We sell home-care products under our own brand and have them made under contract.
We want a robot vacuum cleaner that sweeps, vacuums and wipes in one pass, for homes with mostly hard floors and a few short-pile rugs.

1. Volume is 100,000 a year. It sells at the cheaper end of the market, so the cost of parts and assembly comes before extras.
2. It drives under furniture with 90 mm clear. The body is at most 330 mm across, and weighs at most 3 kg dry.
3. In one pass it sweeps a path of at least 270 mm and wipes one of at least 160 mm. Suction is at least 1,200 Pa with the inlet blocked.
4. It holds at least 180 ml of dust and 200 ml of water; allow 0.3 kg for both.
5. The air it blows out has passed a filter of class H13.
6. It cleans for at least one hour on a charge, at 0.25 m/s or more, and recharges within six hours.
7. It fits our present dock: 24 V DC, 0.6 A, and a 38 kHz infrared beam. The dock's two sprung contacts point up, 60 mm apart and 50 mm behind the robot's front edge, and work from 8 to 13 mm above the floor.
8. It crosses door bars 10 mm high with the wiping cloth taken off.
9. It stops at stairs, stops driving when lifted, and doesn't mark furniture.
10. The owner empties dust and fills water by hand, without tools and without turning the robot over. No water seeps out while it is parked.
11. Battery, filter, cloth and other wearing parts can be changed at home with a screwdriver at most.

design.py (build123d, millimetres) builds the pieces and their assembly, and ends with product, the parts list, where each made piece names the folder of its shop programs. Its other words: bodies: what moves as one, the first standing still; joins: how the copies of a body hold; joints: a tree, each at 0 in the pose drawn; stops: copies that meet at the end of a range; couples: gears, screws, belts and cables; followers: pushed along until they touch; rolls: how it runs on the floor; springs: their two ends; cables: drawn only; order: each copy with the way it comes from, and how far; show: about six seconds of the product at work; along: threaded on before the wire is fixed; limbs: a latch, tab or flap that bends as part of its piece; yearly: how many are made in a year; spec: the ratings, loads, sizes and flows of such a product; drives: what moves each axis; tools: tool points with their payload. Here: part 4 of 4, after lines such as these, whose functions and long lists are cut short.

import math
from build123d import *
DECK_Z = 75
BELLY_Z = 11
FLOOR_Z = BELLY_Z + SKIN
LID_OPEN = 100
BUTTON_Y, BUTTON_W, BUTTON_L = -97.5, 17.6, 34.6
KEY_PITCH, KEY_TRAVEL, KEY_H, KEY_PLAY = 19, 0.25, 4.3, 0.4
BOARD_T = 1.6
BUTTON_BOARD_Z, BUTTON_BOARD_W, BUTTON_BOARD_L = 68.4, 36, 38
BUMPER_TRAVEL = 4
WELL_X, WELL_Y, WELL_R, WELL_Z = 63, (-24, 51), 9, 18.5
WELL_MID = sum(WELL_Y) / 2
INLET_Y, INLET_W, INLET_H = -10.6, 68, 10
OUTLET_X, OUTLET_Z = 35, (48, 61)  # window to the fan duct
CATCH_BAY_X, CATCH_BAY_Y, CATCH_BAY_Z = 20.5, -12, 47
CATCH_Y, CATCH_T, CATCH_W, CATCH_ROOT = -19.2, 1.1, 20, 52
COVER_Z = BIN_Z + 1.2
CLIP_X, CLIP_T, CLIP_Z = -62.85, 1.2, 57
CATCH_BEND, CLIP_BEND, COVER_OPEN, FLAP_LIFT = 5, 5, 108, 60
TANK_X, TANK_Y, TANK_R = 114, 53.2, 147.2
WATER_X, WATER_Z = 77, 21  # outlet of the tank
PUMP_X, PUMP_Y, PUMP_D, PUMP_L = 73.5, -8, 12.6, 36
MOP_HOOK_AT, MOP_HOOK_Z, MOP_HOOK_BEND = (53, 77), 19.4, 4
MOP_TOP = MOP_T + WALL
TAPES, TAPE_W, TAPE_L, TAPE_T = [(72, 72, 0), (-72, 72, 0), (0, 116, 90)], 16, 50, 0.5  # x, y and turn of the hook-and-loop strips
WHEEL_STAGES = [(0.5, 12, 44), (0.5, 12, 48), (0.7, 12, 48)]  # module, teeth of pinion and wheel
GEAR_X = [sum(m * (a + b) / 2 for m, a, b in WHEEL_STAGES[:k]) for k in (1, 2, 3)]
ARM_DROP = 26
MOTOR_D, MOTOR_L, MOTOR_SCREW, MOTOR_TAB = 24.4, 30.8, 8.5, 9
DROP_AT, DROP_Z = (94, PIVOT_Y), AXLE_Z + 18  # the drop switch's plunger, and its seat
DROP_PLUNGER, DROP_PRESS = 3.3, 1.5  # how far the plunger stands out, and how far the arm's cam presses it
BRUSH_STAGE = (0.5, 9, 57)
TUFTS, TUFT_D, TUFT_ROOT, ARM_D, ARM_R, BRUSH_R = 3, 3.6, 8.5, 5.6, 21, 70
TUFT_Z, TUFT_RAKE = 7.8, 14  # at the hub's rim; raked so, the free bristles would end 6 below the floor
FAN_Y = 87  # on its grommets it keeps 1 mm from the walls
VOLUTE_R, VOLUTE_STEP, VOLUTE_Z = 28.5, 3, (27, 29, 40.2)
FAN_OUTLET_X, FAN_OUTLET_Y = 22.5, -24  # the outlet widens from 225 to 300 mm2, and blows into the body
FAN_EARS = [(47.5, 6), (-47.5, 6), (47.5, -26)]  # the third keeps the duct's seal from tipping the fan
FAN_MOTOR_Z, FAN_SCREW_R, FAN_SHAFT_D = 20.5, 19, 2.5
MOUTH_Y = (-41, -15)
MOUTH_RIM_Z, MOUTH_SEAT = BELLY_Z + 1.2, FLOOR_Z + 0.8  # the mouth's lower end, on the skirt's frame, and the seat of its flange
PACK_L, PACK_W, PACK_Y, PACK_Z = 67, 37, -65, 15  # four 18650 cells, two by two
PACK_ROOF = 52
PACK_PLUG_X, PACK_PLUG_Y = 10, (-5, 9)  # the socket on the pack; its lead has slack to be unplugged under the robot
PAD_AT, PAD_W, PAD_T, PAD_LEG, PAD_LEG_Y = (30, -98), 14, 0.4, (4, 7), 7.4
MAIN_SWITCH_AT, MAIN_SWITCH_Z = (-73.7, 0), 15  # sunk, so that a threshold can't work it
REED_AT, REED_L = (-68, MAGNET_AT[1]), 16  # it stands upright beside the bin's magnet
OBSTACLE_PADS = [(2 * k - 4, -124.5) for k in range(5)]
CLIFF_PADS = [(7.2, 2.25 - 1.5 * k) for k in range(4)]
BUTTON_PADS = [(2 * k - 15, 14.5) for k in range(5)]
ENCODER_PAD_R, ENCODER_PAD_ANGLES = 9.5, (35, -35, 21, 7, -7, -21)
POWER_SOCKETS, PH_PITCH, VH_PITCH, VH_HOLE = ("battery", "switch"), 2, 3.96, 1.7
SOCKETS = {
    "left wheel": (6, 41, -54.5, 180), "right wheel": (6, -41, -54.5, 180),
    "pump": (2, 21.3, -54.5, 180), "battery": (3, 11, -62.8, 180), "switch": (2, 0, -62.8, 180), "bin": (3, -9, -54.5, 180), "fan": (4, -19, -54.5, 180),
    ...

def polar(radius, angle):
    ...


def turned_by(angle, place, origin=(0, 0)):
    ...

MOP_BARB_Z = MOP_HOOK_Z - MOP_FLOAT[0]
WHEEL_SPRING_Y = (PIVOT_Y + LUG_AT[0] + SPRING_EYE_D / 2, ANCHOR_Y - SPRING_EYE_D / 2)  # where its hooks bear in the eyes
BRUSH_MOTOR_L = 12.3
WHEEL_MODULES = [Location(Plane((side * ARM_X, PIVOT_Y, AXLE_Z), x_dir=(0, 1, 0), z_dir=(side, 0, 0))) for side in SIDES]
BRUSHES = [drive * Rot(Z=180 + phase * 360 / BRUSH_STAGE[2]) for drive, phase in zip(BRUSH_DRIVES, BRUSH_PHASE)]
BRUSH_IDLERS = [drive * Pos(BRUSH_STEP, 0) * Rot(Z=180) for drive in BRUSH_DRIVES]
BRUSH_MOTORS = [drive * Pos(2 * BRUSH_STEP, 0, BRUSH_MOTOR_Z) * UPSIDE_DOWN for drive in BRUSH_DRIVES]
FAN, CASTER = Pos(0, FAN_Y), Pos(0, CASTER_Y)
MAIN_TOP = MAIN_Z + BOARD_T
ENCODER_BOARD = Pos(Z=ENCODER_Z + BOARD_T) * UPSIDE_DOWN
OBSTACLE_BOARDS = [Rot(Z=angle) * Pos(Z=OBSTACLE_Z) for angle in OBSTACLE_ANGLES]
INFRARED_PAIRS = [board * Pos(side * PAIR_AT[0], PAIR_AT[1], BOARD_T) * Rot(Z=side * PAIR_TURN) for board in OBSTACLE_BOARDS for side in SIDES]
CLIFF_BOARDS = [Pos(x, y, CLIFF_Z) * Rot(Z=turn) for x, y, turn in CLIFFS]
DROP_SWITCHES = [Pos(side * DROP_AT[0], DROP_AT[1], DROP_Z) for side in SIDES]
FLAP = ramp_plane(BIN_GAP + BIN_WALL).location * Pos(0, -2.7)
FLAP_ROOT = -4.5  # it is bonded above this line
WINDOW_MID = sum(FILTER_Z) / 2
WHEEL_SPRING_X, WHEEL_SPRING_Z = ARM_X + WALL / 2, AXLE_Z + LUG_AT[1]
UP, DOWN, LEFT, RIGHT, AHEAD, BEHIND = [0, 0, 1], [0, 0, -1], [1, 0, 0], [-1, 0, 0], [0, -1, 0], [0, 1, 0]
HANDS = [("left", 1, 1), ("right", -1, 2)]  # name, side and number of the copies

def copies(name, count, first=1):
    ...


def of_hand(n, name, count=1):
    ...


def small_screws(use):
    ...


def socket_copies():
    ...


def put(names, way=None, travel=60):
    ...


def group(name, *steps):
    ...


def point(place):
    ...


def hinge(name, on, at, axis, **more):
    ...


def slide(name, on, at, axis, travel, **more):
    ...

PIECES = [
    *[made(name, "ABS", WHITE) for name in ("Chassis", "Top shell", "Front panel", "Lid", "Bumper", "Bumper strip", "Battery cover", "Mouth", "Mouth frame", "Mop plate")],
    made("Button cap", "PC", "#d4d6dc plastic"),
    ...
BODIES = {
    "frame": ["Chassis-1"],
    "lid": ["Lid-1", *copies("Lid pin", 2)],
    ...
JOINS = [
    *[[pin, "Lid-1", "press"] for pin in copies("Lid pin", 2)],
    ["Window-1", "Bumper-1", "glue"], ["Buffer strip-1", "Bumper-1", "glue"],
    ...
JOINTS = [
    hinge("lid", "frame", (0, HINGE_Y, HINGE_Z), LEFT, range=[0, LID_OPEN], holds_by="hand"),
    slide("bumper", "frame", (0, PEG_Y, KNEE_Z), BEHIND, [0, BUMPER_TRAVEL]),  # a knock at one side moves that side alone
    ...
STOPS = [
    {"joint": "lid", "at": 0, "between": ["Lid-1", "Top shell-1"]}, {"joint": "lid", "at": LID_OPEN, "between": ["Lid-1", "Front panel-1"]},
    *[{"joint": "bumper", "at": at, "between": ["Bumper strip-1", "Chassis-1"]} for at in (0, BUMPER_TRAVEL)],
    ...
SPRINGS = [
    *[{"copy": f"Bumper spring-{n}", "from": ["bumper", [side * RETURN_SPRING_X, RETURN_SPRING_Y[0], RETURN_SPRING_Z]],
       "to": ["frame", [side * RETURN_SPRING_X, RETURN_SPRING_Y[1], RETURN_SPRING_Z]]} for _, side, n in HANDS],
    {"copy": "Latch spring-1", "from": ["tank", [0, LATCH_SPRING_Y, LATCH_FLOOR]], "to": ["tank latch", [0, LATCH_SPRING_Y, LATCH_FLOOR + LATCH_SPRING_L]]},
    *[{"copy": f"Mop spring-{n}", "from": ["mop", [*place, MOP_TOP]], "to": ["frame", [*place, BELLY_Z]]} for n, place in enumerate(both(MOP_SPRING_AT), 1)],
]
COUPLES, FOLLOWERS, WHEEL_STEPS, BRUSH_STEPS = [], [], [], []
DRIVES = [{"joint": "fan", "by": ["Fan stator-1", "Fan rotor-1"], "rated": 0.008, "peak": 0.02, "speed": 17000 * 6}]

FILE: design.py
for hand, side, n in HANDS:
    module, out, inward = WHEEL_MODULES[n - 1], [side, 0, 0], [-side, 0, 0]
    arm, wheel, brush = f"{hand} arm", f"{hand} wheel", f"{hand} brush"
    case, hood, cover = f"{hand.title()} gearcase-1", f"{hand.title()} wheel housing-1", f"Gearcase cover-{n}"
    pins, bushes, tufts = of_hand(n, "Gear pin", 2), [f"Inner bush-{n}", f"Bush-{n}"], of_hand(n, "Bristle tuft", TUFTS)
    BODIES.update({
        arm: [case, cover, f"Wheel motor-{n}", f"Encoder board-{n}", *of_hand(n, "Wheel motor screw", 2), *pins, *bushes, *small_screws(f"{hand} gearcase")],
        wheel: [f"Axle-{n}", f"Wheel hub-{n}", f"Tyre-{n}", f"Output gear-{n}"],
        f"{hand} second gear": [f"Second gear-{n}"],
        f"{hand} first gear": [f"First gear-{n}"],
        f"{wheel} rotor": [f"Wheel motor shaft-{n}", f"Motor pinion-{n}", f"Encoder magnet-{n}"],
        f"{hand} drop plunger": [f"Drop plunger-{n}"],
        brush: [f"Brush gear-{n}", f"Brush hub-{n}", f"Felt washer-{n}", *tufts, *small_screws(brush)],  # the felt lies loose on the hub
        f"{brush} idler": [f"Brush idler-{n}"],
        f"{brush} rotor": [f"Brush motor shaft-{n}", f"Brush pinion-{n}"],
    })
    JOINS += [
        *[[name, case, "press"] for name in (*pins, bushes[0])], [bushes[1], cover, "press"], [f"Encoder board-{n}", f"Wheel motor-{n}", "solder"],
        [f"Motor pinion-{n}", f"Wheel motor shaft-{n}", "press"], [f"Encoder magnet-{n}", f"Wheel motor shaft-{n}", "glue"],
        *[[f"{name}-{n}", f"Axle-{n}", "press"] for name in ("Output gear", "Wheel hub")], [f"Tyre-{n}", f"Wheel hub-{n}", "overmould"],
        [f"Drop switch-{n}", hood, "glue"], [f"Idler pin-{n}", f"Brush case-{n}", "press"], [f"Brush pinion-{n}", f"Brush motor shaft-{n}", "press"],
        *[[f"Brush hub-{n}", tuft, "overmould"] for tuft in tufts],
    ]
    JOINTS += [
        hinge(arm, "frame", point(module), RIGHT, range=[0, ARM_DROP], lifted=True),
        *[hinge(name, arm, point(module * Pos(x, 0)), LEFT) for name, x in zip((wheel, f"{hand} second gear", f"{hand} first gear", f"{wheel} rotor"), (*GEAR_X[::-1], 0))],
        slide(f"{hand} drop plunger", "frame", point(DROP_SWITCHES[n - 1]), DOWN, [0, DROP_PRESS]),
        *[hinge(name, "frame", point(places[n - 1]), [0, 0, -side]) for name, places in ((brush, BRUSHES), (f"{brush} idler", BRUSH_IDLERS), (f"{brush} rotor", BRUSH_MOTORS))],
    ]
    STOPS += [{"joint": arm, "at": 0, "between": [case, hood]}, {"joint": arm, "at": ARM_DROP, "between": [case, "Chassis-1"]}]
    SPRINGS.append({"copy": f"Wheel spring-{n}", "from": [arm, [side * WHEEL_SPRING_X, WHEEL_SPRING_Y[0], WHEEL_SPRING_Z]],
                    "to": ["frame", [side * WHEEL_SPRING_X, WHEEL_SPRING_Y[1], WHEEL_SPRING_Z]]})
    FOLLOWERS.append({"joint": f"{hand} drop plunger", "between": [f"Drop plunger-{n}", case], "toward": 1})
    for train, stages in (([(f"{wheel} rotor", "Motor pinion"), (f"{hand} first gear", "First gear"), (f"{hand} second gear", "Second gear"), (wheel, "Output gear")], WHEEL_STAGES),
                          ([(f"{brush} rotor", "Brush pinion"), (f"{brush} idler", "Brush idler"), (brush, "Brush gear")], [BRUSH_STAGE] * 2)):
        COUPLES += [{"follows": fast[0], "drive": slow[0], "ratio": -large / small, "between": [f"{fast[1]}-{n}", f"{slow[1]}-{n}"]}
                    for fast, slow, (_, small, large) in zip(train, train[1:], stages)][::-1]
    DRIVES += [{"joint": wheel, "by": [f"Wheel motor-{n}", f"Wheel motor shaft-{n}"], "rated": 0.1, "peak": 0.4, "speed": 94 * 6},
               {"joint": brush, "by": [f"Brush motor-{n}", f"Brush motor shaft-{n}"], "rated": 0.02, "peak": 0.04, "speed": 150 * 6}]
    WHEEL_STEPS += [
        group(f"{hand} gearcase cover", put(cover), put(bushes[1], out)),
        group(wheel, put(f"Wheel hub-{n}"), put(f"Tyre-{n}", out), put(f"Axle-{n}", out)),  # the tyre is moulded on
        group(arm, put(case), put([*pins, bushes[0]], out), put([f"Wheel motor-{n}", f"Wheel motor shaft-{n}"], inward), put(of_hand(n, "Wheel motor screw", 2), out),
              put(f"Encoder board-{n}", inward), put(f"Encoder magnet-{n}", inward), *[put(f"{name}-{n}", out) for name in ("Motor pinion", "First gear", "Second gear", "Output gear")],
              put(f"@{hand} gearcase cover", out), put(small_screws(f"{hand} gearcase"), out), put(f"@{wheel}", out)),
        put(f"@{arm}", UP, 90), put(hood, UP), put([f"Case screw-{6 + n + 2 * k}" for k in range(3)], UP),
        put([f"Drop switch-{n}", f"Drop plunger-{n}"], UP), put(f"Wheel spring-{n}", UP),
    ]
    BRUSH_STEPS += [
        group(f"{brush} motor", put(f"Brush cover-{n}"), put([f"Brush motor-{n}", f"Brush motor shaft-{n}"], UP),
              put(of_hand(n, "Brush motor screw", 2), DOWN), put(f"Brush pinion-{n}", DOWN)),
        group(f"{brush} drive", put(f"Brush case-{n}"), put(f"Idler pin-{n}", UP), put(f"Brush gear-{n}", UP), put(f"Brush idler-{n}", UP), put(f"@{brush} motor", UP)),
        put(f"@{brush} drive", UP, 80), put(of_hand(n, "Brush drive screw", 2), UP), put(f"Felt washer-{n}", DOWN),
        # The hub is moulded round its tufts
        group(brush, put(f"Brush hub-{n}"), *[put(tuft, list((BRUSHES[n - 1] * Rot(Z=k * 360 / TUFTS) * Rot(Y=TUFT_RAKE)).x_axis.direction)) for k, tuft in enumerate(tufts)]),
        put(f"@{brush}", DOWN), put(small_screws(brush), DOWN),
    ]

ORDER = [
    put("Chassis-1"), put(copies("Charging pad", 2), DOWN), put("Mouth lip-1", DOWN),
    put("Mouth-1", UP, 80), group("inlet frame", put("Mouth frame-1"), put("Mouth skirt-1", DOWN)), put("@inlet frame", DOWN), put(small_screws("mouth"), DOWN),
    put("Mouth seal-1", UP), put("Exhaust filter-1", UP, 80),
    group("caster", put("Caster fork-1"), put("Caster stem-1", DOWN), put("Caster roller-1", DOWN), put("Roller pin-1", LEFT), put("Stem clip-1", UP)),
    put("@caster", DOWN),
    put(["Main switch-1", "Main switch rocker-1"], DOWN), put("Reed switch-1", UP, 80),
    group("pump", put("Pump-1"), put(["Suction hose-1", "Drip hose-1"], BEHIND)), put("@pump", UP, 80), put("Water probe-1", BEHIND, 100), put("Drip valve-1", DOWN),
    *[step for n in (1, 2, 3) for step in (group(f"cliff {n}", put(f"Cliff board-{n}"), put(f"Cliff sensor-{n}", DOWN)), put(f"@cliff {n}", UP, 80))], put(small_screws("cliff"), UP),
    *BRUSH_STEPS, *WHEEL_STEPS,
    group("impeller", put("Impeller-1"), put("Impeller shroud-1", UP)),
    group("fan", put("Fan housing-1"), put(["Fan stator-1", "Fan rotor-1"], DOWN), put(small_screws("fan motor"), DOWN), put("@impeller", UP), put("Fan cover-1", UP),
          put(["Grommet-1", "Grommet-3"], LEFT), put("Grommet-2", RIGHT), put(copies("Grommet sleeve", len(FAN_EARS)), UP), put("Inlet seal-1", UP),
          put("Fan duct-1", UP), put(small_screws("duct"), UP), put("Duct seal-1", AHEAD)),
    put("@fan", UP, 80), put(copies("Fan screw", len(FAN_EARS)), UP),

    *[step for n in (1, 2, 3)
      for step in (group(f"obstacle {n}", put(f"Obstacle board-{n}"), put(of_hand(n, "Obstacle sensor", 2) + [f"Dock receiver-{n}"], UP),
                         *[put(f"Sensor baffle-{k}", list(-INFRARED_PAIRS[k - 1].y_axis.direction)) for k in (2 * n - 1, 2 * n)]), put(f"@obstacle {n}", UP))],
    put(small_screws("obstacle"), UP),
    group("main board", put("Main board-1"), put(socket_copies() + copies("Bump sensor", 2), UP)), put("@main board", UP), put(small_screws("main board"), UP),
    group("tank", put("Tank-1"), put("Latch spring-1", UP), put("Tank latch-1", UP), put("Latch cover-1", UP), put(["Tank vent-1", "Fill plug-1"], UP),
          group("tank base", put("Tank base-1"), put("Tank valve-1", AHEAD)), put("@tank base", DOWN)),
    put("@tank", BEHIND, 110),
    group("filter", put("Mesh frame-1"), put("Filter mesh-1", AHEAD), put("HEPA filter-1", BEHIND), put("Filter seal-1", BEHIND)),
    group("bin cover", put("Bin cover-1"), put("Bin seal-1", DOWN)),
    group("bin", put("Bin-1"), put("Bin magnet-1", UP), {"put": ["Bin flap-1"], "path": [[0, 20, 0], [0, 0, 60]]}, put("Outlet gasket-1", BEHIND), put("Bin catch-1", UP),
          put("@filter", UP), put("@bin cover", UP), put("Bin pin-1", BEHIND)),
    group("lid", put("Lid-1"), put("Lid pin-1", LEFT), put("Lid pin-2", RIGHT)),
    group("buttons", put("Button board-1"), put(["Key-1", "Key button-1"], UP), put(["Key-2", "Key button-2"], UP)),
    group("panel", put("Front panel-1"), put("Button cap-1", DOWN), put("@buttons", DOWN), put(small_screws("button board"), DOWN)),
    group("top", put("Top shell-1"), put("Inlet gasket-1", UP), put("@bin", UP, 70), put("@lid", UP), put("@panel", UP), put(small_screws("panel"), DOWN)),
    put("@top", UP, 80), put(copies("Case screw", 6), DOWN, 70),
    group("bumper", put("Bumper-1"), put(["Window-1", "Buffer strip-1"], AHEAD, 150)),
    put(copies("Bumper spring", 2), AHEAD), put("@bumper", AHEAD, 150), put("Bumper strip-1", DOWN), put(small_screws("bumper"), DOWN),
    put("Battery-1", DOWN), group("battery cover", put("Battery cover-1"), put("Battery foam-1", UP)), put("@battery cover", DOWN), put(small_screws("battery"), DOWN),
    group("cloth", put("Mop pad-1"), put("Mop hem-1", DOWN), put(copies("Loop tape", len(TAPES)), UP)),
    group("mop", put("Mop plate-1"), put(copies("Mop spring", 2), UP), put(copies("Hook tape", len(TAPES)), DOWN), put("@cloth", DOWN)), put("@mop", DOWN),
]


def run(d, finish, points, start, end, body="frame"):
    """A cable through its points; it leaves along start, and arrives along end on the body."""
    points = [Vector(*place) for place in points]
    ways = [Vector(*start)] + [(b - a).normalized() + (c - b).normalized() for a, b, c in zip(points, points[1:], points[2:])] + [Vector(*end)]
    through = [["frame", list(place), list(way.normalized())] for place, way in zip(points, ways)]
    through[-1][0] = body
    return {"d": d, "finish": finish, "through": through}


def plug(socket, pin=0):
    """Where a wire leaves its plug, and which way; pin counts half pitches from the middle."""
    _, x, y, turn = SOCKETS[socket]
    pitch, length, height = (VH_PITCH, 16.5, 3) if socket in POWER_SOCKETS else (PH_PITCH, 8.2, 2.4)
    return (*turned_by(turn, (pin * pitch / 2, -length), (x, y)), MAIN_TOP + height), (*turned_by(turn, (0, -1)), 0)


def harness(socket, d, way, pads, end, body="frame"):
    """A wire from each pin to its pad; on the way they lie in a round bundle."""
    count = len(pads)
    line = [Vector(*place) for place in (plug(socket)[0], *way, pads[0])]
    sections = [Plane(b, x_dir=(c - a).cross(Vector(*UP)), z_dir=c - a) for a, b, c in zip(line, line[1:], line[2:])]
    wires = []
    for k, (land, colour) in enumerate(zip(pads, ("red", "black", "white", "yellow", "blue", "green"))):
        start, heading = plug(socket, 2 * k + 1 - count)
        aside = polar(d / 2 / math.sin(math.pi / count), 360 * k / count)
        wires.append(run(d, f"{colour} plastic", [start, *[section.from_local_coords(aside) for section in sections], land], heading, end, body))
    return wires


def lands(board, pads, z=BOARD_T):
    return [point(board * Pos(x, y, z)) for x, y in pads]


def pair(socket, way, tails, end, d=1.1, pins=(1, 2)):
    """A red and a black wire from these pins, one over the other, each with its own tail."""
    wires = []
    for pin, over, finish, tail in zip(pins, (1, -1), ("red plastic", "black plastic"), tails):
        start, heading = plug(socket, 2 * pin - 1 - SOCKETS[socket][0])
        wires.append(run(d, finish, [start, *[(x, y, z + over * 0.6 * d) for x, y, z in way], *tail], heading, end))
    return wires


def handed(side, *points):
    return [(side * x, y, z) for x, y, z in points]


# Rails
#   Pack: 14.8 V, 2.6 Ah, through its protection, its own 6 A plug, the board's 10 A plugs, 0.5 mm2 wire, the board's 5 A fuse and the 6 A main switch; 1.9 A in work (80 minutes), 3.7 A (55 W) with all drives stalled
#   Dock: 24 V, 0.6 A, from the pads to a step-down charger that needs no controller: pre-charge, 0.55 A, 16.8 V, end at a tenth of the current; it reads the pack's thermistor
#   Logic: 3.3 V, 0.6 A, from a step-down converter, which the dock or the pack's rail feeds, each through a diode; the charger has a diode of its own, and is shut down off the dock
# Loads and inputs
#   Wheel motors: a DRV8870 bridge each, pulsed to 12 V and limited to 0.7 A (0.5 N m at the wheel); six cores with the Hall encoder's supply and two signals
#   Brush motors, 0.3 A stalled, and pump, 0.15 A: an N-channel switch each, pulsed; two wires
#   Fan, 1.2 A: its own driver on the pack's rail; four cores with speed, which a resistor holds at zero, and tachometer
#   Obstacle boards (five cores), cliff boards (four), button board (five), drop and reed switches (two wires): inputs of the controller
#   Bump sensors: on the main board. The main switch cuts all drives; there is no brake and no other stop button.
CABLES = [
    *[run(1.6, finish, [plug("battery", pin)[0], (PACK_PLUG_X - pin, -42.2, 60), (PACK_PLUG_X - pin, -46.5, 56.5), (19 - pin, -55, 56.5), (27 - pin, -68, 56.5),
                        (19, pin - 83, 56.5), (PACK_PLUG_X + 1 + pin, -77, 56), (PACK_PLUG_X + pin, PACK_Y + PACK_PLUG_Y[0], PACK_ROOF + 2.5)], BEHIND, BEHIND)
      for pin, finish in ((-2, "black plastic"), (0, "yellow plastic"), (2, "red plastic"))],
    *pair("switch", [(0, -42.2, 59), (-8, -38, 51), (-58, -36, 50), (-72, -20, 48)],
          [[(MAIN_SWITCH_AT[0], y - 3, 40), (MAIN_SWITCH_AT[0], y, MAIN_SWITCH_Z + 16.5)] for y in (5, 0)], DOWN, 1.6),
    *pair("bin", [(-8, -42.2, 59), (-16, -38, 54), (-58, -33.5, 48), (-68.5, -20, 44), (-68.3, 0, 41)],
          [[(REED_AT[0] + x, REED_AT[1] - 5, 38), (REED_AT[0] + x, REED_AT[1], FLOOR_Z + REED_L)] for x in (0.7, -0.7)], DOWN),
    *harness("fan", 0.9, [(-22, -35, 60), (-36, -30.5, 56), (-58, -30.5, 54), (-70, -18, 52), (-74, 18, 44), (-71, 41, 39), (-65.4, 50.8, 37), (-56, 64, 35), (-45, 74, 28), (-38, 79, 18.5), (-29, 82, 17.4)],
             lands(FAN, [polar(22.5, 192 + 4 * k) for k in range(4)], FAN_MOTOR_Z - 1.5), (*polar(1, 20), 0)),
    *pair("pump", [(24, -38, 61), (34, -36, 58), (58, -32, 52), (69, -24, 42), (69.5, -20, 31)],
          [[(71, -15, WATER_Z + z + 1), (PUMP_X, PUMP_Y - 2, WATER_Z + z)] for z in (3.5, -3.5)], BEHIND),
    *pair("dock", [(69, -52.5, 59), (64, -58, 52), (46, -68, 42), (40, -82, 37)],
          [[(33, -90, 30), (PAD_AT[0], PAD_AT[1] + PAD_LEG_Y, BELLY_Z + PAD_LEG[1] - PAD_T)],
           [(28, -90.5, 36), (-20, -90.5, 35), (-PAD_AT[0], PAD_AT[1] + PAD_LEG_Y, BELLY_Z + PAD_LEG[1] - PAD_T)]], DOWN, pins=(3, 2)),
    *harness("front obstacle", 0.7, [(-9, -123, 58)], lands(OBSTACLE_BOARDS[1], OBSTACLE_PADS), DOWN),
    *harness("front cliff", 0.7, [(3, -121.5, 58), (7, -119.8, 47), (6, -125, 35)], lands(CLIFF_BOARDS[1], CLIFF_PADS), DOWN),
    *harness("buttons", 0.7, [(-27, -80, 66.5), (-42, -81, 68), (-49, -89, 68), (-42, -97, 68), (-29, -93, 66.5), (-18, -86, 64.8)],  # a loop, to plug it with the top shell lifted
             lands(Pos(0, BUTTON_Y, BUTTON_BOARD_Z), BUTTON_PADS, 0), UP),
]
for hand, side, n in HANDS:
    outer = 2 if side == 1 else 0
    CABLES += [
        *harness(f"{hand} wheel", 0.85, handed(side, (41, -34, 53), (41, -31, 42)),
                 lands(WHEEL_MODULES[n - 1] * ENCODER_BOARD, [polar(ENCODER_PAD_R, angle) for angle in ENCODER_PAD_ANGLES]), (side, 0, 0), f"{hand} arm"),
        *harness(f"{hand} obstacle", 0.7, handed(side, (74, -76, 60), (82, -83, 56), (94, -84, 56), (105, -71, 59), (112, -56, 58)), lands(OBSTACLE_BOARDS[outer], OBSTACLE_PADS), DOWN),
        *harness(f"{hand} cliff", 0.7, handed(side, (74, -87, 58), (82, -88, 48), (93, -82, 42), (102, -69, 41), (109.5, -60.5, 40), (114.5, -52, 39), (114.5, -41, 35)),
                 lands(CLIFF_BOARDS[2 - outer], CLIFF_PADS), DOWN),
        *pair(f"{hand} drop", handed(side, (72, -57, 64), (77, -50, 65.5)),
              [handed(side, (88, y - 1, 66), (DROP_AT[0], y, DROP_Z + 10)) for y in (DROP_AT[1] + 6.58, DROP_AT[1] - 3.58)], DOWN),
        *pair(f"{hand} brush", handed(side, (69, -95, 59), (64, -93, 54)),
              [[point(BRUSH_MOTORS[n - 1] * Pos(0, y, -BRUSH_MOTOR_L - 2.5))] for y in (side * MOTOR_TAB, -side * MOTOR_TAB)], DOWN),  # crossed on the right, so that the brushes turn opposite ways
    ]

product = {
    "name": "Robot vacuum cleaner with mop",
    "yearly": 100000,
    "pieces": {name: entry for piece in PIECES for name, entry in piece.items()},
    "bodies": BODIES,
    "joins": JOINS,
    "joints": JOINTS,
    "stops": STOPS,
    "couples": COUPLES,
    "followers": FOLLOWERS,
    "springs": SPRINGS,
    "limbs": [
        {"name": "bin catch", "of": "Bin catch-1", "box": [[-CATCH_BAY_X, WELL_Y[0] - 2, CATCH_ROOT], [CATCH_BAY_X, CATCH_BAY_Y, DECK_Z]],
         "at": [0, CATCH_Y, CATCH_ROOT], "axis": RIGHT, "range": [0, CATCH_BEND]},
        {"name": "bin clip", "of": "Bin cover-1", "box": [[CLIP_X - 6, WELL_MID - 14, CLIP_Z - 3], [CLIP_X + 1.05, WELL_MID + 14, COVER_Z - 0.1]],
         "at": [CLIP_X - CLIP_T / 2, WELL_MID, COVER_Z], "axis": BEHIND, "range": [0, CLIP_BEND]},
        *[{"name": f"{hand} mop hook", "of": "Mop plate-1", "box": [[side * MOP_HOOK_AT[0] - 3, MOP_HOOK_AT[1] - 5, MOP_TOP + 0.1], [side * MOP_HOOK_AT[0] + 3, MOP_HOOK_AT[1] + 5, MOP_BARB_Z + 4]],
           "at": [side * (MOP_HOOK_AT[0] + 0.5), MOP_HOOK_AT[1], MOP_TOP], "axis": [0, -side, 0], "range": [0, MOP_HOOK_BEND]} for hand, side, _ in HANDS],
        {"name": "bin flap", "of": "Bin flap-1", "box": [[-INLET_W, FLAP_ROOT, -1], [INLET_W, INLET_H, 1]],
         "at": point(FLAP * Pos(0, FLAP_ROOT, 0.5)), "axis": LEFT, "range": [0, FLAP_LIFT]},
    ],
    "drives": DRIVES,
    "tools": [{"on": "Mouth-1", "at": [0, sum(MOUTH_Y) / 2, MOUTH_RIM_Z], "payload_kg": 0.3}],  # water and dust, which lie in tank and bin
    "rolls": {"along": AHEAD, "wheels": [["left wheel", "Tyre-1"], ["right wheel", "Tyre-2"], ["caster roller", "Caster roller-1"]]},
    "cables": CABLES,
    "order": ORDER,
    "show": [
        {"move": {"button": KEY_TRAVEL}, "seconds": 0.2},
        {"move": {"button": 0}, "seconds": 0.2},
        {"move": {"roll": 400, "left brush": 1080, "right brush": 1080, "fan": 7200, "bin flap": FLAP_LIFT}, "seconds": 2.5, "steady": True},
        {"move": {"bumper": BUMPER_TRAVEL}, "seconds": 0.2},
        {"move": {"roll": 250, "bumper": 0, "left brush": 1440, "right brush": 1440, "fan": 10080}, "seconds": 1},
        {"move": {"lid": LID_OPEN, "bin flap": 0}, "seconds": 1},
        {"move": {"bin catch": CATCH_BEND}, "seconds": 0.2},
        {"move": {"bin": 70}, "seconds": 0.8},
    ],
    "spec": {"size": [295, 295, 80], "grams": 2500, "volts": 14.8, "watts": 55, "run_hours": 1, "flows": [
        {"of": "air", "in": [0, -24, FLOOR_Z], "out": [0, WELL_MID, WINDOW_MID], "open": {"bin flap": FLAP_LIFT}},
        {"of": "air", "in": [0, WELL_Y[1], sum(OUTLET_Z) / 2], "out": [VOLUTE_R + 1.5 * VOLUTE_STEP, FAN_Y + FAN_OUTLET_Y + 3, sum(VOLUTE_Z[1:]) / 2]},
        {"of": "water", "in": [WATER_X, TANK_Y + 14, WATER_Z], "out": [WATER_X, PUMP_Y + PUMP_L + 2, WATER_Z]},
    ]},
}
